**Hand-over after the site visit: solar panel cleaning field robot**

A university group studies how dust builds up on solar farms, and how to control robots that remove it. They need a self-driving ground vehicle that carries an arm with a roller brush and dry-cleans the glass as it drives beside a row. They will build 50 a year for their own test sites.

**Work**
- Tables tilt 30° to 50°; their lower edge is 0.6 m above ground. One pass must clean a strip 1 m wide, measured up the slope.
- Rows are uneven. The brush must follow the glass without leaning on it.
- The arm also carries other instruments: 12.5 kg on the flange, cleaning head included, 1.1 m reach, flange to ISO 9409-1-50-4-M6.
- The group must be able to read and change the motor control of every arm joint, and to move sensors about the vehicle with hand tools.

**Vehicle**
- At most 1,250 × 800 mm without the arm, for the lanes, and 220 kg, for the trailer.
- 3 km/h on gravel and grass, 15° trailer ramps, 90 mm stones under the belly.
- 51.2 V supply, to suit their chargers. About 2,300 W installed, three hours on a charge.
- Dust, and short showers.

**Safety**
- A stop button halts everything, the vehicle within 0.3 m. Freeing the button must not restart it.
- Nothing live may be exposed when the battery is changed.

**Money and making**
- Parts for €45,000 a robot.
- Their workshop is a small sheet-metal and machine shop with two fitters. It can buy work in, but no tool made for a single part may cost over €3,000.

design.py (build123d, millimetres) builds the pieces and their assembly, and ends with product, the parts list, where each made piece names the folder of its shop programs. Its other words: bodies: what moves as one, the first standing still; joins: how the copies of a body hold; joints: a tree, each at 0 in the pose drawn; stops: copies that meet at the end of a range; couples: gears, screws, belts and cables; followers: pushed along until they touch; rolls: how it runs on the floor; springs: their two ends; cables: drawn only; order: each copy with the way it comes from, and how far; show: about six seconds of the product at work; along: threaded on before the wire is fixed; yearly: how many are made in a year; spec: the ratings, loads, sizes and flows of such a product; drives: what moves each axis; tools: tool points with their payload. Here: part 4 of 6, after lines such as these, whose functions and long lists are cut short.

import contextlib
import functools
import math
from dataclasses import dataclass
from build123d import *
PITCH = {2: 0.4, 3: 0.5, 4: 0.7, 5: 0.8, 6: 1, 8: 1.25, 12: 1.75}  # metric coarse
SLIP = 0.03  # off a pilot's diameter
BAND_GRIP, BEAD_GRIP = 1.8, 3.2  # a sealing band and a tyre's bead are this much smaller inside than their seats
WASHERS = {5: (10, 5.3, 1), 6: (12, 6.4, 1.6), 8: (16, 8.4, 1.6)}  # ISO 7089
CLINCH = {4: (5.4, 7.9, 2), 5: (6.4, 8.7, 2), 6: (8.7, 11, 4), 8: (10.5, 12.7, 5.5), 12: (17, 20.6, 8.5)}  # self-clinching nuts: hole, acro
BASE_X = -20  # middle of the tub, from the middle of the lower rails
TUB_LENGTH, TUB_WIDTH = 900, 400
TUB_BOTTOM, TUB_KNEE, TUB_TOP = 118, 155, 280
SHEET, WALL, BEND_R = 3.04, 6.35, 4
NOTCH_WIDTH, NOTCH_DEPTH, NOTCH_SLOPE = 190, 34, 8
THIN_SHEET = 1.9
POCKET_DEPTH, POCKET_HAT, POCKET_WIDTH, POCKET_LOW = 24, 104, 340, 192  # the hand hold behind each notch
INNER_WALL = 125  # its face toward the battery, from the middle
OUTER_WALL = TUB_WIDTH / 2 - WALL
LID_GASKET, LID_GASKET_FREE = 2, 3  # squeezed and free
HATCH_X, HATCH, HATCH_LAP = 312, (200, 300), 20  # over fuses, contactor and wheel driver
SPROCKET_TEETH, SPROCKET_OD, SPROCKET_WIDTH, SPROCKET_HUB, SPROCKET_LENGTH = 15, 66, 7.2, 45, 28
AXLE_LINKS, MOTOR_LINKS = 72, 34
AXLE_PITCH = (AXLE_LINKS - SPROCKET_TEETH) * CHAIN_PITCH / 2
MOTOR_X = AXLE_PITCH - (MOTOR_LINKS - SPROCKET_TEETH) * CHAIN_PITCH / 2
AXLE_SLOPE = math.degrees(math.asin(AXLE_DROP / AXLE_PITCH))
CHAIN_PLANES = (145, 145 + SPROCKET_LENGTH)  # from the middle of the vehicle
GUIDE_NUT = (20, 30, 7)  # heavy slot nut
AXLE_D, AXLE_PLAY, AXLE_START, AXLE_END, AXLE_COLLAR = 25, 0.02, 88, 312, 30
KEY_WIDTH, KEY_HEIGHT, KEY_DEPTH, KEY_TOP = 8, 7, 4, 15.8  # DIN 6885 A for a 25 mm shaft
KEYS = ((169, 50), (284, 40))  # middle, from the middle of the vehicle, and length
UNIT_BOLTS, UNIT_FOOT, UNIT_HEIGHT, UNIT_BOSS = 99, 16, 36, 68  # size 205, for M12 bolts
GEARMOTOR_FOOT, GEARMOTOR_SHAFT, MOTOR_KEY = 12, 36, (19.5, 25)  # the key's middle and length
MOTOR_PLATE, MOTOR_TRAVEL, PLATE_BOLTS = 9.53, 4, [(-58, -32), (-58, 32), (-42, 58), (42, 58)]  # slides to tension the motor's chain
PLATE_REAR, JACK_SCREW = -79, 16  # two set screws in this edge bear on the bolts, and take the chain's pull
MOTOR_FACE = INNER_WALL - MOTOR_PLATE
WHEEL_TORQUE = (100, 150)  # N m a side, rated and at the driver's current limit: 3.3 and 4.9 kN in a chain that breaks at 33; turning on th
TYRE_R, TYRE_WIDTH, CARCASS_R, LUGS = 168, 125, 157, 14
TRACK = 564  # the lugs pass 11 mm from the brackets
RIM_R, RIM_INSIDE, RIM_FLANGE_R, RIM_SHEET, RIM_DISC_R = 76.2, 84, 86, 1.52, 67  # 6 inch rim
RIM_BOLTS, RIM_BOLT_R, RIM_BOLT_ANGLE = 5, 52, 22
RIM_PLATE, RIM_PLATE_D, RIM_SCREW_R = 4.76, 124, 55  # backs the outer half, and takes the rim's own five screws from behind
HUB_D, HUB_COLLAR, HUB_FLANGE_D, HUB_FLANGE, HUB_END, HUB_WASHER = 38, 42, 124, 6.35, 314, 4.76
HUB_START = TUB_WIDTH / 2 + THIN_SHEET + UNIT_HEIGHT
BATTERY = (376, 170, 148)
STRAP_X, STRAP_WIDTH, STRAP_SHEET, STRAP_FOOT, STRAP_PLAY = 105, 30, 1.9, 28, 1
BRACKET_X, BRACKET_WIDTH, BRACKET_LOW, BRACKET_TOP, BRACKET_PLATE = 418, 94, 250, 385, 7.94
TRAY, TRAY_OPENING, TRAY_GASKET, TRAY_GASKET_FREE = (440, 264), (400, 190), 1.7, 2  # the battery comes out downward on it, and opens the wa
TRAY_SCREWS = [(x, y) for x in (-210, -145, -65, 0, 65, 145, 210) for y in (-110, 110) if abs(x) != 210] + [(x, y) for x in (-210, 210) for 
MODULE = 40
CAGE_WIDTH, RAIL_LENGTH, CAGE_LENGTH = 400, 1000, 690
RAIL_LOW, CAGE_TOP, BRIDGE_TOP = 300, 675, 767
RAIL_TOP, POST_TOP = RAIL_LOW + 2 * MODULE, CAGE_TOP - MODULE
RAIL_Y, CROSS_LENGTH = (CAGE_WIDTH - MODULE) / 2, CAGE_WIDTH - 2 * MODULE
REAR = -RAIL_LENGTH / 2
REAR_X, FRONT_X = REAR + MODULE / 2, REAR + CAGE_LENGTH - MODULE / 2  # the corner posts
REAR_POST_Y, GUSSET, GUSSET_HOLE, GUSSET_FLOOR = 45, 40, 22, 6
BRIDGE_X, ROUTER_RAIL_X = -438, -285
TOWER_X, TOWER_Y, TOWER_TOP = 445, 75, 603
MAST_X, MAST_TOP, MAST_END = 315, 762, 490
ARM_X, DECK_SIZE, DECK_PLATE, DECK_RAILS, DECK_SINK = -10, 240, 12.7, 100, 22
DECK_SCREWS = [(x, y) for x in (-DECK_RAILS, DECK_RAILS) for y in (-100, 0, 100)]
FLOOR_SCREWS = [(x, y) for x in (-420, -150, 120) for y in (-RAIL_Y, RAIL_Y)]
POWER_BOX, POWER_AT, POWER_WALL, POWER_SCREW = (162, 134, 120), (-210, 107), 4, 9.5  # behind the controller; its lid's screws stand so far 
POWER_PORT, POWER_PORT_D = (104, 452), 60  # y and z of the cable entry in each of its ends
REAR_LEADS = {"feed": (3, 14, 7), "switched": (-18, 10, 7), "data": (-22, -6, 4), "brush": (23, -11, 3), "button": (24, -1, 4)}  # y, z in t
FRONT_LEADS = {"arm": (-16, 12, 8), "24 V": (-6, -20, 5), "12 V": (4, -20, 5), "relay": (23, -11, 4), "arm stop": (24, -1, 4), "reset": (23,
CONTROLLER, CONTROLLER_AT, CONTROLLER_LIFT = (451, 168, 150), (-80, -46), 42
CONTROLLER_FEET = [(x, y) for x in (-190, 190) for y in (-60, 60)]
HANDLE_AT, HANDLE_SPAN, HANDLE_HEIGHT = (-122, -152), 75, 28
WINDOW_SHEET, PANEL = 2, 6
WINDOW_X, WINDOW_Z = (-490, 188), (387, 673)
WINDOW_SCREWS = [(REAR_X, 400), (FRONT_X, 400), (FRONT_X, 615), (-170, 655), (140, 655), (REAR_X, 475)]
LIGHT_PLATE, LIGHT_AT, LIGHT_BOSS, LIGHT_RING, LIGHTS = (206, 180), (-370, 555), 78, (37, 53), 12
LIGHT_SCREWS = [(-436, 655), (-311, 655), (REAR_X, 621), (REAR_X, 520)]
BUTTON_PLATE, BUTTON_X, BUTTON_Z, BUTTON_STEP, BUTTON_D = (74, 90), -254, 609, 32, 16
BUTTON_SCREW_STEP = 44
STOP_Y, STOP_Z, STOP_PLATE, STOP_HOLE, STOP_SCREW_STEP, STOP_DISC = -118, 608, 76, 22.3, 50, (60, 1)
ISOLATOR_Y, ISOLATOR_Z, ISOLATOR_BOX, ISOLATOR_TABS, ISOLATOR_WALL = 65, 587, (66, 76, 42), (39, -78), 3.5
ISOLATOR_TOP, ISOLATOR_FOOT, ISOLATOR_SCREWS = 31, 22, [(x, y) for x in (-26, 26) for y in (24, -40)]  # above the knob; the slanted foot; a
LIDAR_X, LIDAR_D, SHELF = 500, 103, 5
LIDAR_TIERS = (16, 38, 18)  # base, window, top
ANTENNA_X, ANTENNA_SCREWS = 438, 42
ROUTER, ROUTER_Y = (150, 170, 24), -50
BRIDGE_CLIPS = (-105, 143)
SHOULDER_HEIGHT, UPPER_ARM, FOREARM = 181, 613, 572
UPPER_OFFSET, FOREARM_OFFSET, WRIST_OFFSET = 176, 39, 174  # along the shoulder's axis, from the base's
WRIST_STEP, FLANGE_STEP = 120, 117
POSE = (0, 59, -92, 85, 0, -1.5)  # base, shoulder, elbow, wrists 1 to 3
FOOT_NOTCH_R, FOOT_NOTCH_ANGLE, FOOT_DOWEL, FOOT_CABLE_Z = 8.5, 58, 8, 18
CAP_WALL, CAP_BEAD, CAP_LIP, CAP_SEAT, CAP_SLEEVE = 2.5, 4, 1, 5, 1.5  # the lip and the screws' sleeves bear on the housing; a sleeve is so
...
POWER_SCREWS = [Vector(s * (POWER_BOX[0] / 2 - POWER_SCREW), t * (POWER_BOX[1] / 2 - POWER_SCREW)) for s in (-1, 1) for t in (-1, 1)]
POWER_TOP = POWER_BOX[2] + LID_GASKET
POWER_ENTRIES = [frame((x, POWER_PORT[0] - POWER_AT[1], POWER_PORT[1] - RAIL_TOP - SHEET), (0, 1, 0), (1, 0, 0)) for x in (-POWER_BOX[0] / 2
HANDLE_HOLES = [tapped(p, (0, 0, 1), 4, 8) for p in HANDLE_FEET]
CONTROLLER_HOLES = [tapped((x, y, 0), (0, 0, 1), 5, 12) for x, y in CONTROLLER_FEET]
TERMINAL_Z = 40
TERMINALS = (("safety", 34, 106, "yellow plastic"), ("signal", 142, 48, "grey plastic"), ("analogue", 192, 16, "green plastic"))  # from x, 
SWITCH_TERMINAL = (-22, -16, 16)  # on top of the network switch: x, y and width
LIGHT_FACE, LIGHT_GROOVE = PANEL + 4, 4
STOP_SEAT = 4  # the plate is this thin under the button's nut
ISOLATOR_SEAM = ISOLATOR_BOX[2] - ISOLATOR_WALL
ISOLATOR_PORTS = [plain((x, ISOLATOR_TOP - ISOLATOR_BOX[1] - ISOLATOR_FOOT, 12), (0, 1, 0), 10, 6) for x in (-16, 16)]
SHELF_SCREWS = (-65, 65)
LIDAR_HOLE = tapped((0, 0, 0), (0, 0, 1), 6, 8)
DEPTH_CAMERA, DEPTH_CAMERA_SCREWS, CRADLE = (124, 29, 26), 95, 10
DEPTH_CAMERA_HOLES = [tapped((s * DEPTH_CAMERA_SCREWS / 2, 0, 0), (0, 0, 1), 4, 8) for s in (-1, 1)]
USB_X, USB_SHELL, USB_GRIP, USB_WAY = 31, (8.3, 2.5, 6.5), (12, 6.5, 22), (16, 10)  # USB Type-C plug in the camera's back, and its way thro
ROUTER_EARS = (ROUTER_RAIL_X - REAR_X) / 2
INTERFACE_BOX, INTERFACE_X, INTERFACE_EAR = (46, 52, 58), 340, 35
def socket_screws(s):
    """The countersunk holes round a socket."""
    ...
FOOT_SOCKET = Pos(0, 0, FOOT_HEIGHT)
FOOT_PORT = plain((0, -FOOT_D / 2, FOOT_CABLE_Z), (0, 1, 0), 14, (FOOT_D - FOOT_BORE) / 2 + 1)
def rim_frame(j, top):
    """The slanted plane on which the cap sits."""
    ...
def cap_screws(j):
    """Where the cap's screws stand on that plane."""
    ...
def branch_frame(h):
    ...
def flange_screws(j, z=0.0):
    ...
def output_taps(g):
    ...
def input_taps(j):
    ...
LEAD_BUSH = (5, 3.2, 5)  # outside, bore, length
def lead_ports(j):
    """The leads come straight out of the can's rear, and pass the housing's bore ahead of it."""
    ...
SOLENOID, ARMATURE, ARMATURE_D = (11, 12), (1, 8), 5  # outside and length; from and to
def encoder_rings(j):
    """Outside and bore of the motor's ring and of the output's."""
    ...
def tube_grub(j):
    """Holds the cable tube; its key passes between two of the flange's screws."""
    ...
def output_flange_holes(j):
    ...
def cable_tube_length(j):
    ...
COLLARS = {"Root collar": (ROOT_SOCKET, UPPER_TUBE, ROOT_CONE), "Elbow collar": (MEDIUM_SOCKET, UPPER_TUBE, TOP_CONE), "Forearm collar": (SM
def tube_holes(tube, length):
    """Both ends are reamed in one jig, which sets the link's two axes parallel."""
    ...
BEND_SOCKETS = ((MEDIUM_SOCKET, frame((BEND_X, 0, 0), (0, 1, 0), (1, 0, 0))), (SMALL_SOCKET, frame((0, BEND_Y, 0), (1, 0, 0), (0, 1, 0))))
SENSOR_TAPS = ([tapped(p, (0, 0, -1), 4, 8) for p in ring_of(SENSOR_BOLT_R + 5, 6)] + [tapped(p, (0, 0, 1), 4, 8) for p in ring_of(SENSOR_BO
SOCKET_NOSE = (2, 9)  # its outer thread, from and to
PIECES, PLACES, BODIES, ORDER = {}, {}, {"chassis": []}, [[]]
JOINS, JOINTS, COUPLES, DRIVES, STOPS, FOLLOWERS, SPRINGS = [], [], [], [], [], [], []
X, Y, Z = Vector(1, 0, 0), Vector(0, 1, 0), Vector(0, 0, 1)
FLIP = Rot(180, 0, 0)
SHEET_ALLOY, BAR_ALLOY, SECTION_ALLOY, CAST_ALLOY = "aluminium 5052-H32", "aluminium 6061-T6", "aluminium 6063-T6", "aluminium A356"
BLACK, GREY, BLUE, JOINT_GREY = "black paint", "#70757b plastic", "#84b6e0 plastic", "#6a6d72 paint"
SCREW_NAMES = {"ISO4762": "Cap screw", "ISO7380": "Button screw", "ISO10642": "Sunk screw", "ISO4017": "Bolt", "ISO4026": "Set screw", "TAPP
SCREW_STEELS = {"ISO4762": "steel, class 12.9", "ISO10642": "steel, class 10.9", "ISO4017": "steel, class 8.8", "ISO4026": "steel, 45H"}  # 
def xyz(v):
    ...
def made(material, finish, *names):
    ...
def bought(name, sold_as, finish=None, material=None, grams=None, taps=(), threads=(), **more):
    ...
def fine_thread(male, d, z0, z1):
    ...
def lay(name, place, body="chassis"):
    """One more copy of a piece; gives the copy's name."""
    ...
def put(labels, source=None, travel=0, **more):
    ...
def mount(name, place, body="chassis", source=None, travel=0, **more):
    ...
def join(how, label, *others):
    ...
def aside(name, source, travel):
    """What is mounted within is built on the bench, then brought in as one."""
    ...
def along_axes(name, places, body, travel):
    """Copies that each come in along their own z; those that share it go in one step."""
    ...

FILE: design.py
def screws(kind, d, length, seats, body="chassis", travel=None):
    name = f"{SCREW_NAMES[kind]} M{d}x{length}" if kind != "TAPPING" else f"{SCREW_NAMES[kind]} {d}x{length}"
    bought(name, f"{kind} {name.split()[-1]}", "zinc steel" if kind in SCREW_STEELS else "stainless steel", SCREW_STEELS.get(kind))
    return along_axes(name, seats, body, travel or length + 2)


def washered(kind, d, length, seats, body="chassis"):
    along_axes(f"Washer M{d}", seats, body, 5)
    return screws(kind, d, length, [seat * Pos(0, 0, WASHERS[d][2]) for seat in seats], body)


def seats(bores, place=Location(), lift=0.0):
    return [b.moved(place).seat(lift) for b in bores]


def sunk_seats(bores, place, d):
    return seats(bores, place, (HEADS["ISO10642"][d][0] - bores[0].sink) / 2)


def grub(bore, place, length, bears_at, body):
    """A set screw whose tip lies so far from the axis."""
    return screws("ISO4026", bore.tap, length, seats([bore], place, bears_at + length - math.hypot(bore.at.X, bore.at.Y)), body)


def hinge(name, on, moves, place, axis=Z, **more):
    JOINTS.append({"name": name, "type": "hinge", "on": on, "moves": moves, "at": xyz(place.position), "axis": xyz(way(place, axis)), **more})


def slide(name, on, place, stroke, **more):
    hinge(name, on, name, place, type="slide", range=[0, stroke], **more)


def copies(name, shape):
    return [place * shape for place in PLACES[name]]


# ---------------------------------------------------------------- base
made(SHEET_ALLOY, BLACK, "Tub floor", "Outer wall", "Inner wall", "Pocket wall", "Pocket floor", "Port cover", "Slot cover", "Chain cover", "Tub lid", "Hatch", "Battery tray", "Rim plate", "Hold-down bracket")
made("rubber EPDM", "black rubber", "Tray gasket", "Chain cover gasket")
made("galvanised steel DX51D", "zinc steel", "Battery strap")
made("foam", "black foam", "Lid gasket", "Hatch gasket", "Battery pad")
made("mild steel S235", "zinc steel", "Motor plate")
made("stainless steel 304", "stainless steel", "Guide sleeve")
made("steel C45", "steel", "Axle")
made("mild steel S235", BLACK, "Wheel hub", "Hub flange", "Hub washer")
made("steel DC01", BLACK, "Rim half")
made("acetal (POM)", "white plastic", "Chain guide")
FLANGE_UNIT = "two-bolt flange bearing unit for a 25 mm shaft, sealed, cast housing 130 x 68, for M12 bolts"
GEARMOTOR = "planetary gear motor, brushless 48 V 750 W, 40 to 1, 62 rpm, 100 N m, 5 kN on the shaft, with spring brake and encoder"
bought("Axle bearing housing", FLANGE_UNIT, BLACK, "cast iron", 500)
bought("Axle bearing ring", FLANGE_UNIT, "steel", "bearing steel", 110, [UNIT_GRUB])
bought("Wheel motor", GEARMOTOR, BLACK, "steel, copper", 5100)
bought("Wheel motor shaft", GEARMOTOR, "steel", "steel", 220)
bought("Sprocket", "sprocket 08B-1, 15 teeth, bore 25 with keyway", "blackened steel", "steel", 290, [SPROCKET_GRUB])
bought("Axle chain", f"roller chain 428, heavy, X-ring sealed and greased for life, 33 kN, {AXLE_LINKS} pitches", "blackened steel", "steel", 800)
bought("Motor chain", f"roller chain 428, heavy, X-ring sealed and greased for life, 33 kN, {MOTOR_LINKS} pitches", "blackened steel", "steel", 380)
bought("Tyre", "pneumatic tyre 13 x 5.00-6, chevron lugs, with inner tube, 130 kg", "black rubber", "rubber", 2100)
bought("Battery", "lithium iron phosphate battery 51.2 V 40 Ah, 100 A, with protection board, thermistor and a sunk, touch-safe socket", "#2b3f66 plastic", "cells in an ABS case", 20000)
bought("Battery plug", "angled battery plug, two poles, keyed, touch-safe, with latch, 60 V 120 A", "#d9731a plastic", "PA6, copper", 70)
bought("Tyre valve", "bent rubber stem of the inner tube, with valve and cap", "black rubber", "rubber", 4)
bought("Cable entry", f"membrane cable entry plate for a {LID_PORT_D} mm hole, six cables, IP65, with strain relief", "black rubber", "rubber", 10)
bought("Breather", f"membrane vent plug for a {BREATHER_D} mm hole, IP67", "black rubber", "rubber", 2)
bought("Charge socket", "panel socket 22 mm with cap and seal, two touch-safe poles, moulded-on leads, 58 V 20 A, IP67", "black plastic", "PA6", 30, threads=fine_thread(True, 22, 0, -16))
bought("Guide nut", "T-slot nut for profile, slot 8, M8, heavy, 20 x 30, steel", "zinc steel", "steel", 30, [tapped((0, 0, SLOT_NUT_RIB[1]), -Z, 8, GUIDE_NUT[2] + SLOT_NUT_RIB[1], True)])
for size in WASHERS:
    bought(f"Washer M{size}", f"ISO7089 M{size}")
for size in (4, 5, 6):
    bought(f"Clinch nut M{size}", f"CLINCH M{size}")
for size, grams in ((8, 4), (12, 15)):
    bought(f"Clinch nut M{size}", f"self-clinching nut M{size} for a {CLINCH[size][0]} mm hole", "zinc steel", "steel", grams, [tapped((0, 0, -0.9), Z, size, CLINCH[size][2] + 0.9, True)])
for _, size in (*KEYS, MOTOR_KEY):
    bought(f"Key {size}", f"round-ended key {KEY_WIDTH} x {KEY_HEIGHT} x {size}, DIN 6885", "steel", "steel", round(0.42 * size))
for unit in HATCH_UNITS + FLOOR_UNITS + BOX_UNITS:
    bought(unit.name, unit.sold_as, unit.finish, "electronics in a case", unit.grams, unit.holes)

TUB = Pos(BASE_X, 0, 0)
SIDES = {"right": TUB * frame((0, 0, TYRE_R), X, -Y), "left": TUB * frame((0, 0, TYRE_R), -X, Y)}  # z points out; the motor lies toward +x
LID = TUB * Pos(0, 0, TUB_TOP + LID_GASKET)
BATTERY_AT = TUB * Pos(0, 0, TUB_BOTTOM - TRAY_GASKET)
WHEELS, WALLS = [], {}


def wheel_name(side, x):
    return f"{side} {('rear', 'middle', 'front')[AXLES.index(x if side == 'right' else -x)]} wheel"


def shaft_frame(side, x):
    """Turned so that the teeth mesh: the chains have an odd number of half pitches between their sprockets."""
    return SIDES[side] * Pos(on_axle_line(x)) * Rot(0, 0, 90 if abs(x) == AXLE_PITCH else 90 + 180 / SPROCKET_TEETH)


def fit_key(shaft, middle, length, body):
    mount(f"Key {length}", shaft * Pos(AXLE_D / 2 - KEY_DEPTH, 0, middle), body, way(shaft, X), 10)


def fit_sprocket(place, body, source, travel):
    sprocket = mount("Sprocket", place, body, source, travel)
    grub(SPROCKET_GRUB, place, 6, AXLE_D / 2 - KEY_DEPTH + KEY_HEIGHT, body)
    return sprocket


def fit_bearing(side, x, outer):
    """Its bolts go into nuts that are clinched in the wall, so that it comes off from its own side."""
    face = Pos(0, 0, TUB_WIDTH / 2 + THIN_SHEET) if outer else Pos(0, 0, INNER_WALL) * FLIP
    housing, ring = SIDES[side] * Pos(on_axle_line(x)) * face, shaft_frame(side, x) * face * Rot(0, 0, 180)
    if outer:
        join("glue", WALLS[side], mount("Port cover", housing * Pos(0, 0, -THIN_SHEET), source=way(housing), travel=125))
    put([lay("Axle bearing housing", housing), lay("Axle bearing ring", ring, wheel_name(side, x))], way(housing), 125 if outer else 40)
    screws("ISO4017", 12, 35, [housing * Pos(s * UNIT_BOLTS / 2, 0, UNIT_FOOT) for s in (-1, 1)])
    return ring


def weld_tub():
    """It is welded tight and coated before anything goes into it. The walls' nuts face the chain bays."""
    floor = mount("Tub floor", TUB)
    for side, at in SIDES.items():
        inside, outside = at * Pos(0, 0, INNER_WALL), at * Pos(0, 0, OUTER_WALL)
        with aside(f"{side} inner wall", Z, 170):
            inner = mount("Inner wall", inside)
            for d, holes in ((8, PLATE_HOLES), (12, UNIT_HOLES)):
                join("press", inner, *along_axes(f"Clinch nut M{d}", [inside * Pos(h.at + Z * WALL) for h in holes], "chassis", 5))
        with aside(f"{side} outer wall", way(at), 15):
            WALLS[side] = mount("Outer wall", outside)
            for d, holes in ((8, BRACKET_HOLES), (12, UNIT_HOLES)):
                join("press", WALLS[side], *along_axes(f"Clinch nut M{d}", seats(holes, outside), "chassis", 5))
        join("weld", floor, inner, WALLS[side])
    join("press", floor, *along_axes("Clinch nut M5", [TUB * Pos(x, y, TUB_BOTTOM + SHEET) for x, y in TRAY_SCREWS], "chassis", 5))
    return floor


def fit_axles(side):
    at, out, teeth = SIDES[side], way(SIDES[side]), {}
    for x, planes in zip(AXLES, ((0,), (1, 0), (1, 0))):
        wheel, shaft = wheel_name(side, x), shaft_frame(side, x)
        inner = fit_bearing(side, x, False)
        with aside(wheel + " axle", out, 120):
            mount("Axle", shaft * Pos(0, 0, AXLE_START), wheel)
            fit_key(shaft, *KEYS[0], wheel)
            for plane in planes:
                teeth[x, plane] = fit_sprocket(shaft * Pos(0, 0, CHAIN_PLANES[plane]), wheel, -out, 120)
        for ring in (inner, fit_bearing(side, x, True)):
            grub(UNIT_GRUB, ring, 6, (AXLE_D - AXLE_PLAY) / 2, wheel)
        hinge(wheel, "chassis", wheel, Pos(point(shaft, 0, 0, TRACK / 2)), Y)
    return teeth


def fit_motor(side, teeth):
    at, drive, shaft = SIDES[side], f"{side} drive", shaft_frame(side, MOTOR_X)
    case = at * Pos(MOTOR_AT + Z * MOTOR_FACE)
    with aside(f"{side} motor", Z, 170):
        motor = put([lay("Wheel motor", case), lay("Wheel motor shaft", shaft * Pos(0, 0, MOTOR_FACE), drive)])
        fit_key(shaft, MOTOR_FACE + MOTOR_KEY[0], MOTOR_KEY[1], drive)
        mount("Motor plate", case, source=way(at), travel=GEARMOTOR_SHAFT + 5)
        screws("ISO4762", 8, 20, seats(MOTOR_TAPS, case, GEARMOTOR_FOOT))
        pinion = fit_sprocket(shaft * Pos(0, 0, CHAIN_PLANES[0]) * FLIP, drive, way(at), 35)  # its hub points to the motor, out of the plane of the chain that passes it
    washered("ISO4017", 8, 25, [case * Pos(x, y, 0) * FLIP for x, y in PLATE_BOLTS])
    screws("ISO4026", 6, JACK_SCREW, seats(JACK_TAPS, case, JACK_SCREW + 4 + PLATE_REAR - PLATE_BOLTS[0][0]))
    hinge(drive, "chassis", drive, Pos(case.position), Y)
    DRIVES.append({"joint": drive, "by": motor, "rated": WHEEL_TORQUE[0], "peak": WHEEL_TORQUE[1], "speed": 372, "brake": True})
    near, middle, far = AXLES[::-1]
    back, sloped = Rot(0, 180, 0), Rot(0, 0, -AXLE_SLOPE)
    for name, place, driver, wheel, pair in (("Motor chain", Pos(on_axle_line(near) + Z * CHAIN_PLANES[0]) * back, drive, near, (teeth[near, 0], pinion)),
                                             ("Axle chain", Pos(on_axle_line(near) + Z * CHAIN_PLANES[1]) * back, wheel_name(side, near), middle, (teeth[middle, 1], teeth[near, 1])),
                                             ("Axle chain", Pos(on_axle_line(far) + Z * CHAIN_PLANES[0]), wheel_name(side, middle), far, (teeth[far, 0], teeth[middle, 0]))):
        COUPLES.append({"follows": wheel_name(side, wheel), "drive": driver, "between": list(pair), "belt": mount(name, at * place * sloped, in_place="threaded")})  # closed by its connecting link
    for k, spot in enumerate(GUIDES):  # set from outside: the nut's rib runs in the inner wall's slot
        guide = at * Pos(spot)
        with aside(f"{side} guide {k + 1}", Z, 80):
            mount("Guide sleeve", guide * Pos(0, 0, INNER_WALL + WALL))
            mount("Chain guide", guide * Pos(0, 0, INNER_WALL + WALL + 0.5), source=way(at), travel=CHAIN_BAY + 5)
        mount("Guide nut", guide * Pos(0, 0, INNER_WALL), source=-way(at), travel=8)
        mount("Slot cover", guide * Pos(0, 0, TUB_WIDTH / 2), source=way(at), travel=5)
        washered("ISO4017", 8, 90, [guide * Pos(0, 0, TUB_WIDTH / 2 + THIN_SHEET)])
    for k, spot in enumerate(BAYS):
        face = at * Pos(spot + Z * (TUB_WIDTH / 2 + TRAY_GASKET))
        with aside(f"{side} chain cover {k + 1}", way(at), 10):
            join("glue", mount("Chain cover", face), mount("Chain cover gasket", face * FLIP, source=-way(at), travel=5))
    screws("ISO7380", 4, 12, seats(BAY_TAPS, at * Pos(0, 0, OUTER_WALL), TRAY_GASKET + SHEET))


def fit_clinched(name, place, spots, d, sheet):
    """A sheet piece that carries clinch nuts on its upper face."""
    piece = mount(name, place)
    join("press", piece, *along_axes(f"Clinch nut M{d}", [place * Pos(at + Z * sheet) for at in spots], "chassis", 5))
    return piece


def fit_units(units, sheet, hanging):
    """Cases on a plate, each screwed from its other face."""
    places = [sheet * Pos(*u.at, 0) * FLIP if hanging else sheet * Pos(*u.at, SHEET) for u in units]
    put([lay(u.name, p) for u, p in zip(units, places)], way(places[0]), 10)
    screws("ISO7380", 4, 10, [s for u, p in zip(units, places) for s in seats(u.holes, p, SHEET)])


def fit_battery():
    """With its plug pulled through the hatch and the wheels on 150 mm blocks, it is lowered out of the floor on its tray, which a flat jack carries.
    A robot with a dead pack is jacked up where it stands, at the long rails' ends, or has its brakes fed through the charge socket."""
    with aside("battery", -Z, 165):
        tray = mount("Battery tray", BATTERY_AT * Pos(0, 0, -SHEET))
        join("glue", tray, mount("Tray gasket", BATTERY_AT, source=Z, travel=5))
        pack = mount("Battery", BATTERY_AT, source=Z, travel=10)
        for s in (-1, 1):
            strap = BATTERY_AT * Pos(s * STRAP_X, 0, 0) * Rot(0, 0, 90)
            with aside(f"strap {s + 2}", Z, 165):
                band = fit_clinched("Battery strap", strap, [h.at for h in STRAP_HOLES], 6, STRAP_SHEET)
                for at in (Pos(0, 0, STRAP_TOP) * FLIP, *[frame((t * STRAP_SIDE, 0, BATTERY[2] / 2), Z, -t * X) for t in (-1, 1)]):
                    join("glue", band, mount("Battery pad", strap * at, source=way(strap * at), travel=10))
            screws("ISO7380", 6, 10, seats(STRAP_HOLES, strap, SHEET))
    screws("ISO7380", 5, 12, [BATTERY_AT * Pos(x, y, -SHEET) * FLIP for x, y in TRAY_SCREWS])
    join("press", pack, mount("Battery plug", BATTERY_AT * BATTERY_FACE, path=[xyz(X * 80), xyz(Z * 80)]))


def fit_base():
    floor = weld_tub()
    teeth = {side: fit_axles(side) for side in SIDES}
    for side in SIDES:
        fit_motor(side, teeth[side])
    for s in (-1, 1):
        pocket = TUB * frame((s * (TUB_LENGTH / 2 - SHEET), 0, POCKET_LOW), -s * Y, -s * X)
        with aside(f"pocket {s + 2}", Z, 95):
            wall = fit_clinched("Pocket wall", pocket, [h.at for h in POCKET_HOLES], 5, THIN_SHEET)
            join("weld", wall, mount("Pocket floor", pocket * frame((0, TUB_TOP - NOTCH_DEPTH - POCKET_LOW, 0), X, -Y), source=s * X, travel=30))
        join("glue", floor, wall)  # sealant
        screws("ISO7380", 5, 8, seats(POCKET_HOLES, pocket, SHEET))
    with aside("lid", Z, 20):
        lid = fit_clinched("Tub lid", LID, [p + X * HATCH_X for p in HATCH_SCREWS], 4, SHEET)
        join("glue", lid, mount("Lid gasket", LID * Pos(0, 0, -LID_GASKET_FREE), source=-Z, travel=5), mount("Hatch gasket", LID * Pos(HATCH_X, 0, SHEET), source=Z, travel=5))
        join("press", lid, mount("Cable entry", LID * Pos(*LID_PORT, 0), source=Z, travel=10))
    screws("ISO7380", 3, 12, [LID * Pos(x, y, SHEET) for x, y in LID_HOLES])


def fit_hatch():
    hatch = LID * Pos(HATCH_X, 0, SHEET + LID_GASKET)
    with aside("hatch", Z, 65):  # it lifts out between the cage and the tower
        mount("Hatch", hatch)
        mount("Breather", hatch * Pos(*BREATHER_AT, 0), source=Z, travel=10)
        fit_switch(("Charge socket",), hatch * Pos(*CHARGE_AT, SHEET), 22, SHEET)
        fit_units(HATCH_UNITS, hatch, True)
    screws("ISO7380", 4, 10, [hatch * Pos(p + Z * SHEET) for p in HATCH_SCREWS])


def fit_brackets():
    for at in SIDES.values():
        places = [at * Pos(s * BRACKET_X, BRACKET_LOW - TYRE_R, TUB_WIDTH / 2) for s in (-1, 0, 1)]
        put([lay("Hold-down bracket", place) for place in places], way(at), 10)
        for holes, length in ((BRACKET_SINKS[:2], 20), (BRACKET_SINKS[2:], 16)):
            screws("ISO10642", 8, length, [seat for place in places for seat in sunk_seats(holes, place, 8)])


def fit_wheel(side, x):
    """The rim's halves have five screws of their own, out of reach on the vehicle: the wheel's bolts come out with the tyre inflated."""
    wheel, shaft, out = wheel_name(side, x), shaft_frame(side, x), way(SIDES[side])
    hub, middle = shaft * Pos(0, 0, HUB_START), shaft * Pos(0, 0, TRACK / 2) * Rot(0, 0, RIM_BOLT_ANGLE)
    flange = hub * Pos(0, 0, HUB_FACE - HUB_FLANGE)
    fit_key(shaft, *KEYS[1], wheel)
    with aside(wheel + " hub", out, 80):
        join("weld", mount("Wheel hub", hub, wheel), mount("Hub flange", flange, wheel, out, 50))
    mount("Hub washer", shaft * Pos(0, 0, HUB_END), wheel, out, 5)
    screws("ISO4762", 8, 20, [shaft * Pos(0, 0, HUB_END + HUB_WASHER)], wheel)
    with aside(wheel, out, 125):
        mount("Rim half", middle * FLIP, wheel)
        WHEELS.append([wheel, mount("Tyre", middle * FLIP if side == "right" else middle, wheel, out, 115)])
        with aside(wheel + " outer rim", out, 70):  # the valve is pushed through its hole from the axle's side
            valve, rim = middle * Rot(0, 0, VALVE_ANGLE), mount("Rim half", middle, wheel)
            mount("Rim plate", middle * Pos(0, 0, RIM_SHEET), wheel, out, 50)
            join("press", rim, mount("Tyre valve", valve, wheel, -way(valve, X), 10))
        washered("ISO7380", 6, 10, seats(RIM_PLATE_TAPS, middle, RIM_SHEET), wheel)
    washered("ISO4017", 8, 16, seats(HUB_HOLES, flange, 2 * RIM_SHEET + RIM_PLATE), wheel)


# ---------------------------------------------------------------- cage
made(SECTION_ALLOY, "aluminium", *[bar.name for bar in BARS])
made("PA12", GREY, "Light plate", "Button plate", "Stop plate", "Isolator box", "Isolator lid", "Power box")
made("foam", "black foam", "Isolator gasket", "Power box gasket")
made("PA12", "black plastic", "Lidar shelf", "Camera cradle", "Bridge clip", "Gusset")
made(BAR_ALLOY, "aluminium", "Deck plate")
made(SHEET_ALLOY, "aluminium", "Equipment floor", "Power box lid")
made("PC", "clear", "Right window", "Left window")
ARM_CONTROLLER = "robot arm controller for 48 V DC, 615 W, with safety inputs"
LIDAR, LIGHT_UNIT = "lidar, 16 channels, 12 V 8 W, IP67", "ring of 12 LEDs with driver, 24 V 2 W, potted, IP67"
STOP, ISOLATOR = "emergency stop switch, slim 22 mm barrel, 40 mm mushroom head, two NC contacts, sealed, with moulded-on lead, IP67", "battery isolator switch 58 V 100 A, 22 mm, IP65"
bought("Arm controller", ARM_CONTROLLER, "#c9cbcc paint", "steel sheet, electronics", 4300, CONTROLLER_HOLES)
for kind, _, size, colour in TERMINALS:
    bought(f"Terminals {kind}", ARM_CONTROLLER, colour, "PA6", size)
bought("Controller spacer", f"aluminium round spacer M5 x {CONTROLLER_LIFT}, plain, outside 12", "aluminium", "aluminium", 10)
bought("Switch terminal", FLOOR_UNITS[0].sold_as, "green plastic", "PA6", 8)
bought("Bow handle", f"bow handle, steel, M4, {HANDLE_SPAN} between centres", "chrome", "steel", 25, HANDLE_HOLES)
for end, leads in (("Rear", REAR_LEADS), ("Front", FRONT_LEADS)):
    bought(f"{end} cable entry", f"membrane cable entry plate for a {POWER_PORT_D} mm hole, {len(leads)} cables, IP65, with strain relief", "black rubber", "rubber", 25)
bought("Isolator grommet", f"rubber sealing sleeve for a {ISOLATOR_PORTS[0].d} mm hole and a 7 mm cable", "black rubber", "rubber", 0.5)
bought("Light ring", LIGHT_UNIT, "black plastic", "FR4", 4)
bought("Lights", LIGHT_UNIT, "#f3d9f5 plastic", "LEDs", 1)
for kind, colour in (("Start", "#35c878 plastic"), ("Reset", "#2c3034 plastic")):
    sold = f"panel push button 16 mm, momentary, flush, 2 A, sealed, with moulded-on leads, IP67, {kind.lower()}"
    bought(f"{kind} button", sold, "stainless steel", "stainless steel", 18, threads=fine_thread(True, BUTTON_D, 0, -16))
    bought(f"{kind} lens", sold, colour, "PC", 1)
bought("Stop switch", STOP, "black plastic", "PA6", 45, threads=fine_thread(True, 22, 0, -16))
bought("Stop head", STOP, "#d0202a plastic", "PA6", 15)
bought("Stop disc", "yellow backing disc 60 mm for a 22 mm stop button", "#e6d21e plastic", "PVC", 3)
bought("Isolator switch", ISOLATOR, "black plastic", "PA6", 90, threads=fine_thread(True, 22, 0, -16))
bought("Isolator knob", ISOLATOR, "#d0202a plastic", "PA6", 25)
for size in (BUTTON_D, 22):
    bought(f"Panel nut M{size}", f"panel nut M{size} x 1", "nickel", "brass", size // 4, threads=fine_thread(False, size, 0, -3.5))
bought("Lidar base", LIDAR, "#2a2d31 paint", "aluminium", 300, [LIDAR_HOLE])
bought("Lidar window", LIDAR, "#1c4f9c plastic", "optics", 330)
bought("Lidar top", LIDAR, "#9a9ea3 paint", "aluminium", 200)
bought("Lidar interface", "lidar interface box, 12 V, Ethernet, potted, with sealed plugs, IP67", "#1f8a5c plastic", "ABS", 120)
bought("Satellite antenna", "satellite antenna, multiband, with receiver, powered over Ethernet, 1 W, IP67", "black plastic", "ASA", 180)
bought("Depth camera", "stereo depth camera, USB, 5 V 3 W, IP66", "#17191c paint", "aluminium", 115, DEPTH_CAMERA_HOLES)
bought("USB plug", "USB Type-C plug, moulded on its lead, with seal, 5 V 3 A", "black plastic", "PVC, steel", 4)
bought("Router", "mobile radio router with three aerials, 12 V 10 W, with sealed plugs, IP67", "black plastic", "aluminium, electronics", 520)
for size in (5, 6, 8):
    bought(f"Slot nut M{size}", f"T-slot nut for profile, slot 8, M{size}, slide-in, steel", "zinc steel", "steel", 8, [tapped((0, 0, SLOT_NUT_RIB[1]), -Z, size, SLOT_NUT[2] + SLOT_NUT_RIB[1], True)])


def fixings(d, out, *points, place=Location()):
    """Places on a bar's face where a screw meets a slot nut."""
    return [plain(p, -out, d, 0).moved(place) for p in points]


RIGHT, LEFT = -CAGE_WIDTH / 2, CAGE_WIDTH / 2
BRACKET_NUTS = [f for s in (-1, 1) for f in fixings(8, s * Y, *[(BASE_X + k * BRACKET_X + x, s * LEFT, z) for k in (-1, 0, 1) for x, z in BRACKET_RAIL_SCREWS])]
FLOOR_NUTS = fixings(5, Z, *[(x, y, RAIL_TOP) for x, y in FLOOR_SCREWS])
DECK_NUTS = fixings(8, Z, *[(ARM_X + x, y, CAGE_TOP) for x, y in DECK_SCREWS])
WINDOW_NUTS = [f for s in (-1, 1) for f in fixings(5, s * Y, *[(x, s * LEFT, z) for x, z in WINDOW_SCREWS])]
PLATE_NUTS = (fixings(5, -Y, *[(x, RIGHT, z) for x, z in LIGHT_SCREWS], *[(BUTTON_X + s * BUTTON_SCREW_STEP / 2, RIGHT, POST_TOP + MODULE / 2) for s in (-1, 1)])
              + fixings(5, -X, *[(REAR, STOP_Y + s * STOP_SCREW_STEP / 2, POST_TOP + MODULE / 2) for s in (-1, 1)], *[(REAR, ISOLATOR_Y, ISOLATOR_Z + z) for z in ISOLATOR_TABS])
              + fixings(5, -X, *[(BRIDGE_X - MODULE / 2, y, BRIDGE_TOP - MODULE / 2) for y in BRIDGE_CLIPS])
              + fixings(5, X, *[(TOWER_X + MODULE / 2, y, TOWER_TOP - MODULE / 2) for y in SHELF_SCREWS]))
ANTENNAS = [Pos(ANTENNA_X, 0, MAST_TOP), Pos(BRIDGE_X, 0, BRIDGE_TOP) * Rot(0, 0, 90)]
ANTENNA_NUTS = [f for at in ANTENNAS for f in fixings(5, Z, *ring_of(ANTENNA_SCREWS, 2), place=at)]
ROUTER_AT, INTERFACE_AT = Pos(REAR_X + ROUTER_EARS, ROUTER_Y, CAGE_TOP), Pos(INTERFACE_X, 0, TOWER_TOP - MODULE) * FLIP
EAR_NUTS = fixings(5, Z, *ring_of(ROUTER_EARS, 2), place=ROUTER_AT) + fixings(5, Z, (INTERFACE_EAR, 0, 0), place=INTERFACE_AT)
GUSSETS = [frame((REAR_X, REAR_POST_Y + s * MODULE, z), s * Y, up * Z) for s in (-1, 1) for z, up in ((RAIL_TOP, 1), (POST_TOP, -1))]
GUSSET_NUTS = [f for at in GUSSETS for f in fixings(6, Z, (GUSSET_HOLE, 0, 0), place=at) + fixings(6, X, (0, 0, GUSSET_HOLE), place=at)]
CAGE_NUTS = BRACKET_NUTS + FLOOR_NUTS + DECK_NUTS + WINDOW_NUTS + PLATE_NUTS + ANTENNA_NUTS + EAR_NUTS + GUSSET_NUTS


def load_bar(bar, place, nuts=CAGE_NUTS, body="chassis", ends=BOTH, lip=None):
    """A bar with the nuts of its slots slid in, and the screws of its ends, whose heads will slide into the next bar's slot."""
    label, s, slid = mount(bar.name, place, body), bar.section, []
    for f in nuts:
        inside = point(place.inverse(), f.at + f.along * s.lip)
        if abs(inside.X) < s.module / 2 and abs(inside.Y) < bar.cells * s.module / 2 and 0 < inside.Z < bar.length:
            slid.append(lay(f"Slot nut M{f.d}", frame(f.at + f.along * s.lip, f.along.cross(way(place)), -f.along), body))
    if slid:
        put(slid, way(place), bar.length)
    held = [tap for tap in bar.taps if (tap.at.Z > 0) in ends]
    if held:
        screws("ISO7380", s.thread, 20, seats(held, place, lip or s.lip), body)
    return label


def slide_bar(bar, place, source, travel, **more):
    with aside(f"{bar.name.lower()} {len(PLACES.get(bar.name, [])) + 1}", source, travel):
        load_bar(bar, place, **more)


def lengthwise(x, y, z):
    return frame((x, y, z), Y, X)


def crosswise(x, z, length=CROSS_LENGTH):
    return frame((x, -length / 2, z), -X, Y)


def fit_tower():
    with aside("tower", X, 230):
        load_bar(LOW_CROSS_RAIL, crosswise(TOWER_X, RAIL_LOW + MODULE))
        for s in (-1, 1):
            slide_bar(TOWER_POST, Pos(TOWER_X, s * TOWER_Y, RAIL_TOP), s * Y, 120)
        slide_bar(TOWER_BEAM, crosswise(TOWER_X, TOWER_TOP - MODULE / 2, TOWER_BEAM.length), Y, 200)
        slide_bar(MAST_FOOT, lengthwise(MAST_REAR, 0, TOWER_TOP - MODULE / 2), Y, 120)
        slide_bar(MAST_POST, Pos(MAST_X, 0, TOWER_TOP) * Rot(0, 0, 90), -X, 85)
        slide_bar(MAST_BEAM, lengthwise(MAST_REAR, 0, MAST_TOP - MODULE / 2), X, 85, ends=())

def fit_power_box(floor):
    """The screws of the two units hold it on the equipment floor."""
    at, places = floor * Pos(*POWER_AT, SHEET), [floor * Pos(*u.at, 2 * SHEET) for u in BOX_UNITS]
    lid = at * Pos(0, 0, POWER_TOP)
    with aside("power box", Z, 10):
        box = mount("Power box", at)
        join("press", box, *along_axes("Insert M5", [lid * Pos(p) for p in POWER_SCREWS], "chassis", 15), mount("Cable entry", floor * Pos(*FLOOR_PORT, SHEET), source=-Z, travel=10),
             *[mount(f"{end} cable entry", at * entry, source=out, travel=10) for end, entry, out in zip(("Rear", "Front"), POWER_ENTRIES, (-X, X))])
    put([lay(u.name, p) for u, p in zip(BOX_UNITS, places)], Z, POWER_TOP)
    screws("ISO7380", 4, 12, [s for u, p in zip(BOX_UNITS, places) for s in seats(u.holes, p, 2 * SHEET)])
    with aside("power box lid", Z, 10):
        join("glue", mount("Power box lid", lid), mount("Power box gasket", lid * FLIP, source=-Z, travel=5))
    screws("ISO7380", 5, 12, [lid * Pos(p + Z * SHEET) for p in POWER_SCREWS])
    return box


def fit_equipment():
    floor = Pos(0, 0, RAIL_TOP)
    controller = floor * Pos(*CONTROLLER_AT, SHEET + CONTROLLER_LIFT)
    with aside("equipment", Z, 20):
        join("glue", mount("Equipment floor", floor), fit_power_box(floor))  # sealant
        fit_units(FLOOR_UNITS, floor, False)
        mount("Switch terminal", PLACES["Network switch"][0] * Pos(*SWITCH_TERMINAL[:2], FLOOR_UNITS[0].size[2]) * Rot(-90, 0, 0), source=Z, travel=10)
        handle = floor * Pos(*HANDLE_AT, SHEET)
        mount("Bow handle", handle, source=Z, travel=10)
        screws("ISO7380", 4, 10, seats(HANDLE_HOLES, handle, SHEET))
        along_axes("Controller spacer", [controller * Pos(x, y, -CONTROLLER_LIFT) for x, y in CONTROLLER_FEET], "chassis", 10)
        put([lay("Arm controller", controller), *[lay(f"Terminals {kind}", controller * Pos(x, -CONTROLLER[1] / 2, TERMINAL_Z)) for kind, x, _, _ in TERMINALS]], Z, 160)
        screws("ISO4762", 5, 55, seats(CONTROLLER_HOLES, controller, SHEET + CONTROLLER_LIFT))
    screws("ISO7380", 5, 12, seats(FLOOR_NUTS, lift=SHEET))


def fit_cage():
    with aside("cage", Z, 20):
        for s in (-1, 1):
            slide_bar(LONG_RAIL, lengthwise(REAR, s * RAIL_Y, RAIL_LOW + MODULE), s * Y, 50)
        slide_bar(LOW_CROSS_RAIL, crosswise(FRONT_X, RAIL_LOW + MODULE), X, 360)
        slide_bar(LOW_CROSS_RAIL, crosswise(REAR_X, RAIL_LOW + MODULE), -X, 50)
        for s in (-1, 1):
            slide_bar(CORNER_POST, Pos(FRONT_X, s * RAIL_Y, RAIL_TOP), X, 360)
            slide_bar(CORNER_POST, Pos(REAR_X, s * RAIL_Y, RAIL_TOP), -X, 50)
        fit_equipment()
        for s in (-1, 1):
            slide_bar(TOP_RAIL, lengthwise(REAR, s * RAIL_Y, POST_TOP + MODULE / 2), -X, CAGE_LENGTH + 10)
        for x in TOP_CROSS_X[::-1]:
            slide_bar(CROSS_RAIL, crosswise(x, POST_TOP + MODULE / 2), -X, x - REAR + 30)
        slide_bar(REAR_POST, Pos(REAR_X, REAR_POST_Y, RAIL_TOP), -X, 50)
        put([lay("Gusset", at) for at in GUSSETS], -X, 45)
        screws("ISO4762", 6, 16, seats(GUSSET_NUTS, lift=GUSSET_FLOOR), travel=45)
        for s in (-1, 1):
            slide_bar(BRIDGE_POST, Pos(BRIDGE_X + MODULE / 2, s * RAIL_Y, CAGE_TOP) * Rot(0, 0, 90), -X, 130)
        mount("Router", ROUTER_AT, source=Z, travel=20)
        slide_bar(CROSS_RAIL, crosswise(BRIDGE_X, BRIDGE_TOP - MODULE / 2), Z, 50)
        fit_tower()


def fit_switch(parts, place, neck, panel):
    put([lay(name, place) for name in parts], way(place), 50)
    mount(f"Panel nut M{neck}", place * Pos(0, 0, -panel), source=-way(place), travel=45)


def fit_controls():
    def side(x, z):
        return frame((x, RIGHT, z), X, -Y)

    def rear(y, z):
        return frame((REAR, y, z), -Y, -X)

    with aside("light plate", -Y, 15):
        panel, ring = mount("Light plate", side(*LIGHT_AT)), side(*LIGHT_AT) * Pos(0, 0, LIGHT_FACE - LIGHT_GROOVE)
        join("glue", panel, put([lay("Light ring", ring), lay("Lights", ring * Pos(0, 0, BOARD))], -Y, 10)[0])
    with aside("button plate", -Y, 35):
        mount("Button plate", side(BUTTON_X, BUTTON_Z))
        for s, kind in ((-1, "Start"), (1, "Reset")):
            fit_switch((f"{kind} button", f"{kind} lens"), side(BUTTON_X + s * BUTTON_STEP / 2, BUTTON_Z) * Pos(0, 0, PANEL), BUTTON_D, PANEL)
    with aside("stop plate", -X, 50):
        mount("Stop plate", rear(STOP_Y, STOP_Z))
        mount("Stop disc", rear(STOP_Y, STOP_Z) * Pos(0, 0, PANEL), source=-X, travel=5)
        fit_switch(("Stop switch", "Stop head"), rear(STOP_Y, STOP_Z) * Pos(0, 0, PANEL + STOP_DISC[1]), 22, STOP_SEAT + STOP_DISC[1])
    isolator = rear(ISOLATOR_Y, ISOLATOR_Z)
    with aside("isolator", -X, 15):
        join("press", mount("Isolator box", isolator), *along_axes("Isolator grommet", seats(ISOLATOR_PORTS, isolator), "chassis", 8))
        with aside("isolator lid", -X, 35):
            join("glue", mount("Isolator lid", isolator), mount("Isolator gasket", isolator * Pos(0, 0, ISOLATOR_SEAM - LID_GASKET_FREE), source=X, travel=5))
            fit_switch(("Isolator switch", "Isolator knob"), isolator * Pos(0, 0, ISOLATOR_BOX[2]), 22, ISOLATOR_WALL)
        screws("TAPPING", 3.5, 13, [isolator * Pos(x, y, ISOLATOR_BOX[2]) for x, y in ISOLATOR_SCREWS])
    put([lay("Bridge clip", frame((BRIDGE_X - MODULE / 2, y, BRIDGE_TOP - MODULE / 2), -Y, -X)) for y in BRIDGE_CLIPS], -X, 40)
    lidar = Pos(LIDAR_X, 0, TOWER_TOP + SHELF)
    with aside("lidar", X, 60):
        mount("Lidar shelf", Pos(TOWER_X + MODULE / 2, 0, TOWER_TOP))
        put([lay(f"Lidar {tier}", lidar * Pos(0, 0, sum(LIDAR_TIERS[:k]))) for k, tier in enumerate(("base", "window", "top"))], Z, 10)
        screws("ISO7380", 6, 12, seats([LIDAR_HOLE], lidar, SHELF))
    screws("ISO7380", 5, 16, seats(PLATE_NUTS, lift=PANEL))
    cradle = frame((MAST_END, 0, MAST_TOP - MODULE / 2), Y, X)
    mount("Camera cradle", cradle, source=X, travel=10)
    screws("ISO7380", 8, 20, [cradle * Pos(0, 0, CRADLE - 5)])
    camera = mount("Depth camera", cradle * Pos(0, 0, CRADLE), source=X, travel=30)
    screws("ISO4762", 4, 16, seats(DEPTH_CAMERA_HOLES, cradle * Pos(0, 0, CRADLE), CRADLE))
    join("press", camera, mount("USB plug", cradle * Pos(USB_X, 0, CRADLE), source=-X, travel=20))
    along_axes("Satellite antenna", ANTENNAS, "chassis", 10)
    screws("ISO7380", 5, 14, seats(ANTENNA_NUTS, lift=4))
    mount("Lidar interface", INTERFACE_AT, source=-Z, travel=10)
    screws("ISO7380", 5, 12, seats(EAR_NUTS, lift=2))
    mount("Right window", side(WINDOW_X[0], WINDOW_Z[0]), source=-Y, travel=15)
    mount("Left window", side(WINDOW_X[0], WINDOW_Z[0]) * Pos(0, 0, -CAGE_WIDTH - WINDOW_SHEET), source=Y, travel=15)
    screws("ISO7380", 5, 12, seats(WINDOW_NUTS, lift=WINDOW_SHEET))


# ---------------------------------------------------------------- arm
made(BAR_ALLOY, "aluminium", "Arm foot", "Upper arm tube", "Forearm tube", "Tool housing", "Tool flange", *COLLARS)
made(CAST_ALLOY, JOINT_GREY, "Elbow bend", *[h.name for h in HOUSINGS])
made("alloy steel 42CrMo4", "blackened steel", "Brake pin")
made("FR4", "green", "Tool board")
made("spring steel", "steel", "Brake spring")
made("PA12", "#2e3136 plastic", "Upper hose holder", "Forearm hose holder", "Hose clamp", "Hose end clamp")
made("PA12", GREY, "Hose post", "Hose pad")
SOLENOID_UNIT = f"tubular push solenoid {SOLENOID[0]} x {SOLENOID[1]}, 96 ohm, stroke {PIN_STROKE}, for boards: 1.5 N at its start on a 48 V pulse (24 W, 6% duty), 4.5 N held on 12 V 1.5 W"
bought("Brake solenoid", SOLENOID_UNIT, "nickel", "steel, copper", 5)
bought("Brake plunger", SOLENOID_UNIT, "steel", "steel", 0.4)
bought("Read head", "magnetic encoder read head, 3.3 V, SSI, for boards", "black plastic", "epoxy", 0.1)
bought("Board spacer", f"aluminium round spacer M3 x {BOARD_LIFT}, plain, outside 5", "aluminium", "aluminium", 0.6)
bought("Tool board spacer", f"aluminium round spacer M3 x {TOOL_BOARD_LIFT}, plain, outside 5", "aluminium", "aluminium", 0.1)
bought("Force sensor", "six-axis force and torque sensor 80 mm, 300 N, 30 N m, with overload stops for five times that, 24 V 2 W, IP65", "aluminium", "aluminium, strain gauges", 230, SENSOR_TAPS)  # head, payload and a brush that lands on one end ask 185 N and 26 N m
bought("Tool socket", "panel socket M8, 8 pins, 24 V 2 A, IP67", "nickel", "brass", 5, threads=[{"male": True, "d": 8, "pitch": PITCH[8], "from": [0, 0, 0], "to": [0, 0, -8]}] + fine_thread(True, 8, *SOCKET_NOSE))
bought("Tool socket cap", "screw sealing cap for an M8 panel socket, IP67", "black plastic", "PA6", 1, threads=fine_thread(False, 8, SOCKET_NOSE[0] + 1, SOCKET_NOSE[1]))
for size in (3, 4):
    bought(f"Cap sleeve M{size}", f"knurled brass compression limiter for M{size}, {size + CAP_SLEEVE} x {CAP_SEAT}", "brass", "brass", 0.4)
bought("Foot grommet", f"strain relief grommet for a {FOOT_PORT.d} mm hole and a 10 mm cable", "black rubber", "rubber", 3)
bought("Bus grommet", f"split strain relief grommet for a {SMALL.tube[0] - 2 * SMALL.tube[1]:.0f} mm bore and three {BUS_CORE} mm leads", "black rubber", "silicone", 0.7)
bought("Lead bush", f"silicone grommet for a {LEAD_BUSH[0]} mm hole", "black rubber", "silicone", 0.1)
bought("Corrugated hose", f"corrugated conduit, TPU, {HOSE_D} mm", "#15171b rubber", "TPU", 110)
for name, (size, _) in (("Upper arm", UPPER_TUBE), ("Forearm", FOREARM_TUBE)):
    bought(f"{name} strap", f"hook and loop strap {HOSE_STRAP} wide with buckle and non-slip back, for a {size} mm tube", "black fabric", "fabric", 10)
for size, length in ((FOOT_DOWEL, 20), (5, CORE_D), COLLAR_PIN):
    bought(f"Dowel {size}x{length}", f"ISO2338 {size}x{length}")
for size, length, head in (SENSOR_PIN, ADAPTER_PIN):
    bought(f"Diamond pin {size}x{length}", f"diamond locating pin {size} x {length}, head {head} long, press-in shank, hardened stainless steel", "stainless steel", "stainless steel", round(size ** 2 * length / 180, 1))
for s in SOCKETS:
    bought(f"{s.name} band", f"flat sealing band, NBR, {s.rebate - BAND_GRIP:.0f} x {s.band} x 1.7", "black rubber", "rubber NBR", round(s.d * s.band / 150))
for j in (LARGE, MEDIUM, SMALL):
    g, m, (bore, race, width, grams) = j.reducer, j.motor, j.bearing
    made(BAR_ALLOY, "aluminium", f"{j.name} motor can", f"{j.name} output flange", f"{j.name} cable tube")
    made("brass C360", "brass", f"{j.name} brake spacer")
    made("steel C45", "blackened steel", f"{j.name} rotor shaft")
    made("stainless steel 304", "stainless steel", f"{j.name} brake star")
    made("PA12", BLUE, f"{j.name} cap")
    made("foam", "black foam", f"{j.name} cap gasket")
    made("FR4", "green", f"{j.name} driver board")
    sold = f"hollow strain wave reducer with crossed roller bearing, high-torque size {g.size}, {RATIO} to 1, {g.steady} N m continuous, {g.peak} N m peak, bore {g.bore}"
    for part, grams_of, taps in zip(("case", "output", "input"), g.grams, ((), output_taps(g), input_taps(j))):
        bought(f"{j.name} reducer {part}", sold, "steel", "steel", grams_of, taps)
    sold = f"frameless servo motor {m.od} x {m.stack}, 48 V, {m.torque} N m at {m.amps} A, bore {m.bore}"
    bought(f"{j.name} stator", sold, "steel", "laminated silicon steel", m.grams[0])
    bought(f"{j.name} winding", sold, "copper", "copper, potted", m.grams[1] / 2)
    bought(f"{j.name} rotor", sold, "nickel", "steel ring with neodymium magnets", m.grams[2])
    for part, share in (("inner", 0.35), ("outer", 0.65)):
        bought(f"{j.name} bearing {part}", f"thin section ball bearing {bore} x {race} x {width}, sealed", "steel", "bearing steel", round(grams * share))
    bought(f"{j.name} wave spring", f"wave spring washer {bore} x {j.wave[0]} x {j.wave[1]}, {WAVE_FREE} high, {j.wave[3]} N at {WAVE_FITTED}", "steel", "spring steel", round((j.wave[0] ** 2 - bore ** 2) * j.wave[1] / 162, 1), flexible=True)
    bought(f"{j.name} bearing wave washer", f"wave spring washer for a {race} mm bearing, {j.preload[0]} thick, {FLOAT_FREE} high, {j.preload[2]} N at {FLOAT}", "steel", "spring steel", round(race * FLOAT_WIDTH * j.preload[0] / 42, 1), flexible=True)
    bought(f"{j.name} shim ring", f"shim ring {bore} x {j.shim} x {SHIM}, steel, DIN 988", "steel", "steel", round((j.shim ** 2 - bore ** 2) * SHIM / 162))
    bought(f"{j.name} snap ring", f"light external snap ring SW {bore}, {j.snap_ring[1]} thick", "blackened steel", "spring steel", round(bore * j.snap_ring[1] * SNAP_RING_WIDTH / 41, 1), flexible=True)
    bought(f"{j.name} tube bearing", f"thin section ball bearing {j.tube[0]} x {j.tube[2]} x {TUBE_BEARING}, shielded", "steel", "bearing steel", round(0.27 * j.tube[0]))
    for part, (size, _) in zip(("motor", "output"), encoder_rings(j)):
        bought(f"{j.name} {part} encoder ring", f"magnetic encoder ring {size:.0f} mm, absolute, axial", "#3b3b3f plastic", "ferrite on steel", round(size / 6))

DECK = Pos(ARM_X, 0, CAGE_TOP)
FOOT = DECK * Pos(0, 0, DECK_PLATE)
TURRET = FOOT * Rot(0, 0, POSE[0])
UPPER = TURRET * Pos(0, 0, SHOULDER_HEIGHT) * Rot(POSE[1], 0, 0)  # each link's y runs along it
FORE = UPPER * Pos(0, UPPER_ARM, 0) * Rot(POSE[2], 0, 0)
WRIST_1 = FORE * Pos(0, FOREARM, 0) * Rot(POSE[3], 0, 0)
WRIST_2 = WRIST_1 * Pos(WRIST_OFFSET, WRIST_STEP, 0) * Rot(0, POSE[4], 0)
TOOL = WRIST_2 * Rot(0, 0, POSE[5]) * Pos(0, 0, -WRIST_HOUSING.branch_z)
HEAD = TOOL * Pos(0, 0, WRIST_HOUSING.branch_z - FLANGE_STEP)
BEND = FORE * Pos(FOREARM_OFFSET, 0, 0)
J1 = TURRET * Pos(0, 0, FOOT_HEIGHT)  # each housing's z runs toward its cap
J2 = UPPER * frame((BASE_HOUSING.branch, 0, 0), Y, X)
J3 = UPPER * frame((UPPER_OFFSET - ELBOW_HOUSING.branch_z, UPPER_ARM, 0), -Y, X)
J4 = FORE * frame((FOREARM_OFFSET + FOREARM_HOUSING.branch_z, FOREARM, 0), -Y, -X)
J5 = WRIST_1 * frame((WRIST_OFFSET, WRIST_HOUSING.branch_z, 0), -X, -Y)
J6 = WRIST_2 * frame((0, 0, -WRIST_HOUSING.branch_z), -Y, Z)


@dataclass(frozen=True)
class ArmAxis:
    name: str
    housing: Housing
    place: Location
    link: str  # the body that carries the housing
    socket: Location
    output: str  # the body that holds the output flange
    housing_moves: bool
    sense: int  # of the joint's angle about the housing's z
    limits: tuple  # the controller's safety limits, which the hose's loops allow; the bare arm would turn 360 each way, its elbow 160


ARM_AXES = [ArmAxis("base", BASE_HOUSING, J1, "turret", FOOT * FOOT_SOCKET, "chassis", True, 1, (-90, 45)),
            ArmAxis("shoulder", SHOULDER_HOUSING, J2, "upper arm", J1 * branch_frame(BASE_HOUSING), "turret", True, 1, (0, 100)),
            ArmAxis("elbow", ELBOW_HOUSING, J3, "upper arm", BEND * BEND_SOCKETS[0][1], "forearm", False, 1, (-130, 0)),
            ArmAxis("wrist 1", FOREARM_HOUSING, J4, "forearm", J5 * branch_frame(WRIST_HOUSING), "first wrist", False, -1, (0, 120)),
            ArmAxis("wrist 2", WRIST_HOUSING, J5, "first wrist", J6 * branch_frame(WRIST_HOUSING), "second wrist", False, -1, (-45, 45)),
            ArmAxis("wrist 3", WRIST_HOUSING, J6, "second wrist", TOOL, "head", False, 1, (-45, 45))]
CAPS = {}


def fit_cartridge(a):
    """Motor can with stator, reducer with rotor, rear bearing, brake and motor encoder."""
    j, spin, up = a.housing.joint, a.name + " rotor", way(a.place)
    m = j.motor

    def part(name, z, body=a.link, place=a.place, turn=Location()):
        return lay(f"{j.name} {name}", place * Pos(0, 0, j.seat + z) * turn, body)

    can = put(part("motor can", 0))
    join("press", can, *along_axes("Lead bush", seats(lead_ports(j), a.place * Pos(0, 0, j.seat), -LEAD_BUSH[2]), a.link, 8))
    put(part("bearing wave washer", j.bearing_top - WAVE_BITE), -up, j.rear + 5)
    inner = put([part("bearing outer", j.floor_z), part("bearing inner", j.floor_z, spin)], -up, j.rear + 5)[1]
    stator = put([part("stator", j.stack_z), part("winding", j.stack_z, turn=FLIP), part("winding", j.stack_z + m.stack)], -up, j.floor_z + 5)[0]
    with aside(spin, -up, j.shaft_end + 5):
        gear = put([part("reducer case", 0), part("reducer output", 0, a.output, a.socket), part("reducer input", 0, spin)])
        with aside(spin + " shaft", up, 10):
            shaft, rotor = put(part("rotor shaft", j.input_end, spin)), put(part("rotor", j.stack_z - 2, spin), -up, m.stack + 10)
            join("press", shaft, put(part("tube bearing", j.input_end + j.shaft_floor - TUBE_BEARING, spin), up, j.shaft_end - j.input_end))
        screws("ISO4762", j.reducer.in_screw, j.screws[2], seats(input_taps(j), a.place * Pos(0, 0, j.seat), j.shaft_floor), spin)
    pin = a.place * Pos(polar(j.pin_r, PIN_ANGLE, j.seat + j.rear))
    lock, slip = a.name + " brake pin", a.name + " brake star"
    SPRINGS.append({"copy": mount("Brake spring", pin, a.link, up, 10), "from": [a.link, xyz(pin.position)], "to": [lock, xyz(point(pin, 0, 0, SPRING_FITTED))]})
    catch = mount("Brake pin", pin, lock, up, 20)
    put(part("brake spacer", j.bearing_top, spin), up, 20)
    star = put(part("brake star", j.rear + STAR_LIFT, slip), up, 20)
    wave = put(part("wave spring", j.rear + STAR_LIFT + STAR_SHEET - WAVE_BITE, spin), up, 20)
    put(part("shim ring", j.clip_z - SHIM, spin), up, 20)
    join("snap", shaft, put(part("snap ring", j.clip_z, spin), up, 15))
    join("glue", shaft, rotor, put(part("motor encoder ring", j.shaft_end - RING_HEIGHT, spin), up, 8))
    join("glue", can, stator)
    join("press", shaft, inner)  # a sleeve through the can's rear backs the ring meanwhile
    slide(lock, a.link, pin, PIN_STROKE)
    hinge(spin, a.link, spin, a.place * Pos(0, 0, j.seat + j.stack_z), Z * a.sense * (-1 if a.housing_moves else 1))
    hinge(slip, spin, slip, a.place * Pos(0, 0, j.seat + j.rear + STAR_LIFT), holds_by=[wave, star])  # a slipping clutch: it turns on the shaft only when the pin catches it
    COUPLES.append({"follows": spin, "drive": a.name, "ratio": -RATIO, "between": [gear[2], gear[1]], "unit": True})
    DRIVES.append({"joint": a.name, "by": [stator, rotor], "rated": j.rated, "peak": j.peak, "speed": j.speed, "brake": True})
    return catch


def fit_joint(a, pose, source, travel):
    """A whole joint is built on the bench, and plugs into the link before it."""
    h, j, up = a.housing, a.housing.joint, way(a.place)
    seat, board, rim = a.place * Pos(0, 0, j.seat), a.place * Pos(0, 0, j.seat + j.board_z), a.place * rim_frame(j, h.top)
    hinge(a.name, *((a.output, a.link) if a.housing_moves else (a.link, a.output)), a.place, Z * a.sense, range=[end - pose for end in a.limits])
    with aside(a.name + " joint", source, travel):
        mount(h.name, a.place, a.link)
        with aside(a.name + " cartridge", -up, j.seat + j.board_z):
            catch = fit_cartridge(a)
        screws("ISO4762", j.reducer.screw, j.screws[0], [seat * Pos(p) * FLIP for p in flange_screws(j, -j.reducer.flange)], a.link)
        mount(f"{j.name} output flange", a.socket, a.output, -up, 20)
        screws("ISO4762", j.reducer.out_screw, j.screws[1], seats(output_flange_holes(j), a.socket), a.output)
        with aside(a.name + " cable tube", up, cable_tube_length(j) + 5):
            tube = mount(f"{j.name} cable tube", a.socket * Pos(0, 0, j.tube_z), a.output)
            join("glue", tube, mount(f"{j.name} output encoder ring", a.socket * Pos(0, 0, j.seat + j.shaft_end - RING_HEIGHT), a.output, up, 10))
        grub(tube_grub(j), a.socket, 4, (j.tube_seat - SLIP) / 2, a.output)
        posts = [Pos(polar(j.post_r, angle)) for angle in BOARD_SCREWS]
        along_axes("Board spacer", [seat * Pos(0, 0, j.rear) * p for p in posts], a.link, 70)
        with aside(a.name + " board", up, 60):
            pcb, coil = mount(f"{j.name} driver board", board, a.link), board * Pos(polar(j.pin_r, PIN_ANGLE, BOARD))
            heads = [board * Rot(0, 0, angle) * Pos(r, 0, 0) * FLIP for r, angle in zip(j.tracks, HEAD_ANGLES)]
            release = a.name + " brake plunger"
            solenoid = put([lay("Brake solenoid", coil, a.link), lay("Brake plunger", coil, release)], up, 10)
            join("solder", pcb, solenoid[0], *along_axes("Read head", heads, a.link, 5))
        slide(release, a.link, coil, PIN_STROKE, holds_by=solenoid)  # it holds only while it has current
        STOPS.extend({"joint": release, "at": at, "between": solenoid} for at in (0, PIN_STROKE))
        FOLLOWERS.append({"joint": a.name + " brake pin", "between": [catch, solenoid[1]], "toward": 1})
        screws("ISO4762", 3, 25, [board * Pos(0, 0, BOARD) * p for p in posts], a.link)
        mount(f"{j.name} cap gasket", rim, a.link, up, 30)
        tops = [rim * Pos(p + Z * CAP_SEAT) for p in cap_screws(j)]
        with aside(a.name + " cap", up, 30):
            CAPS[a.name] = mount(f"{j.name} cap", a.place * Pos(0, 0, h.top), a.link)
            join("press", CAPS[a.name], *along_axes(f"Cap sleeve M{j.cap[2]}", [top * FLIP for top in tops], a.link, 8))
        screws("ISO4762", j.cap[2], j.screws[3], tops, a.link)


def close_socket(s, place, body):
    screws("ISO10642", s.screw, s.length, sunk_seats(socket_screws(s), place, s.screw), body)
    mount(f"{s.name} band", place, body, in_place="opened")  # a closed ring, parked on the link and stretched over the screws


def fit_tube(name, body, length, first, last):
    """A tube with a collar bonded and pinned into each end; first and last are (collar, its socket's place)."""
    up, (socket, section, cone) = way(first[1]), COLLARS[first[0]]
    with aside(name.lower(), up, 20):
        tube = mount(name, first[1] * Pos(0, 0, cone), body)
        collars = [mount(collar, place, body, -way(place), COLLAR_SPIGOT + 5) for collar, place in (first, last)]
        join("glue", tube, *collars)
        for k, seat in enumerate(seats(tube_holes(section, length), first[1] * Pos(0, 0, cone), -COLLAR_PIN[1])):
            join("press", mount("Dowel {}x{}".format(*COLLAR_PIN), seat, body, way(seat), 10), tube, collars[k // 2])
    close_socket(socket, first[1], body)
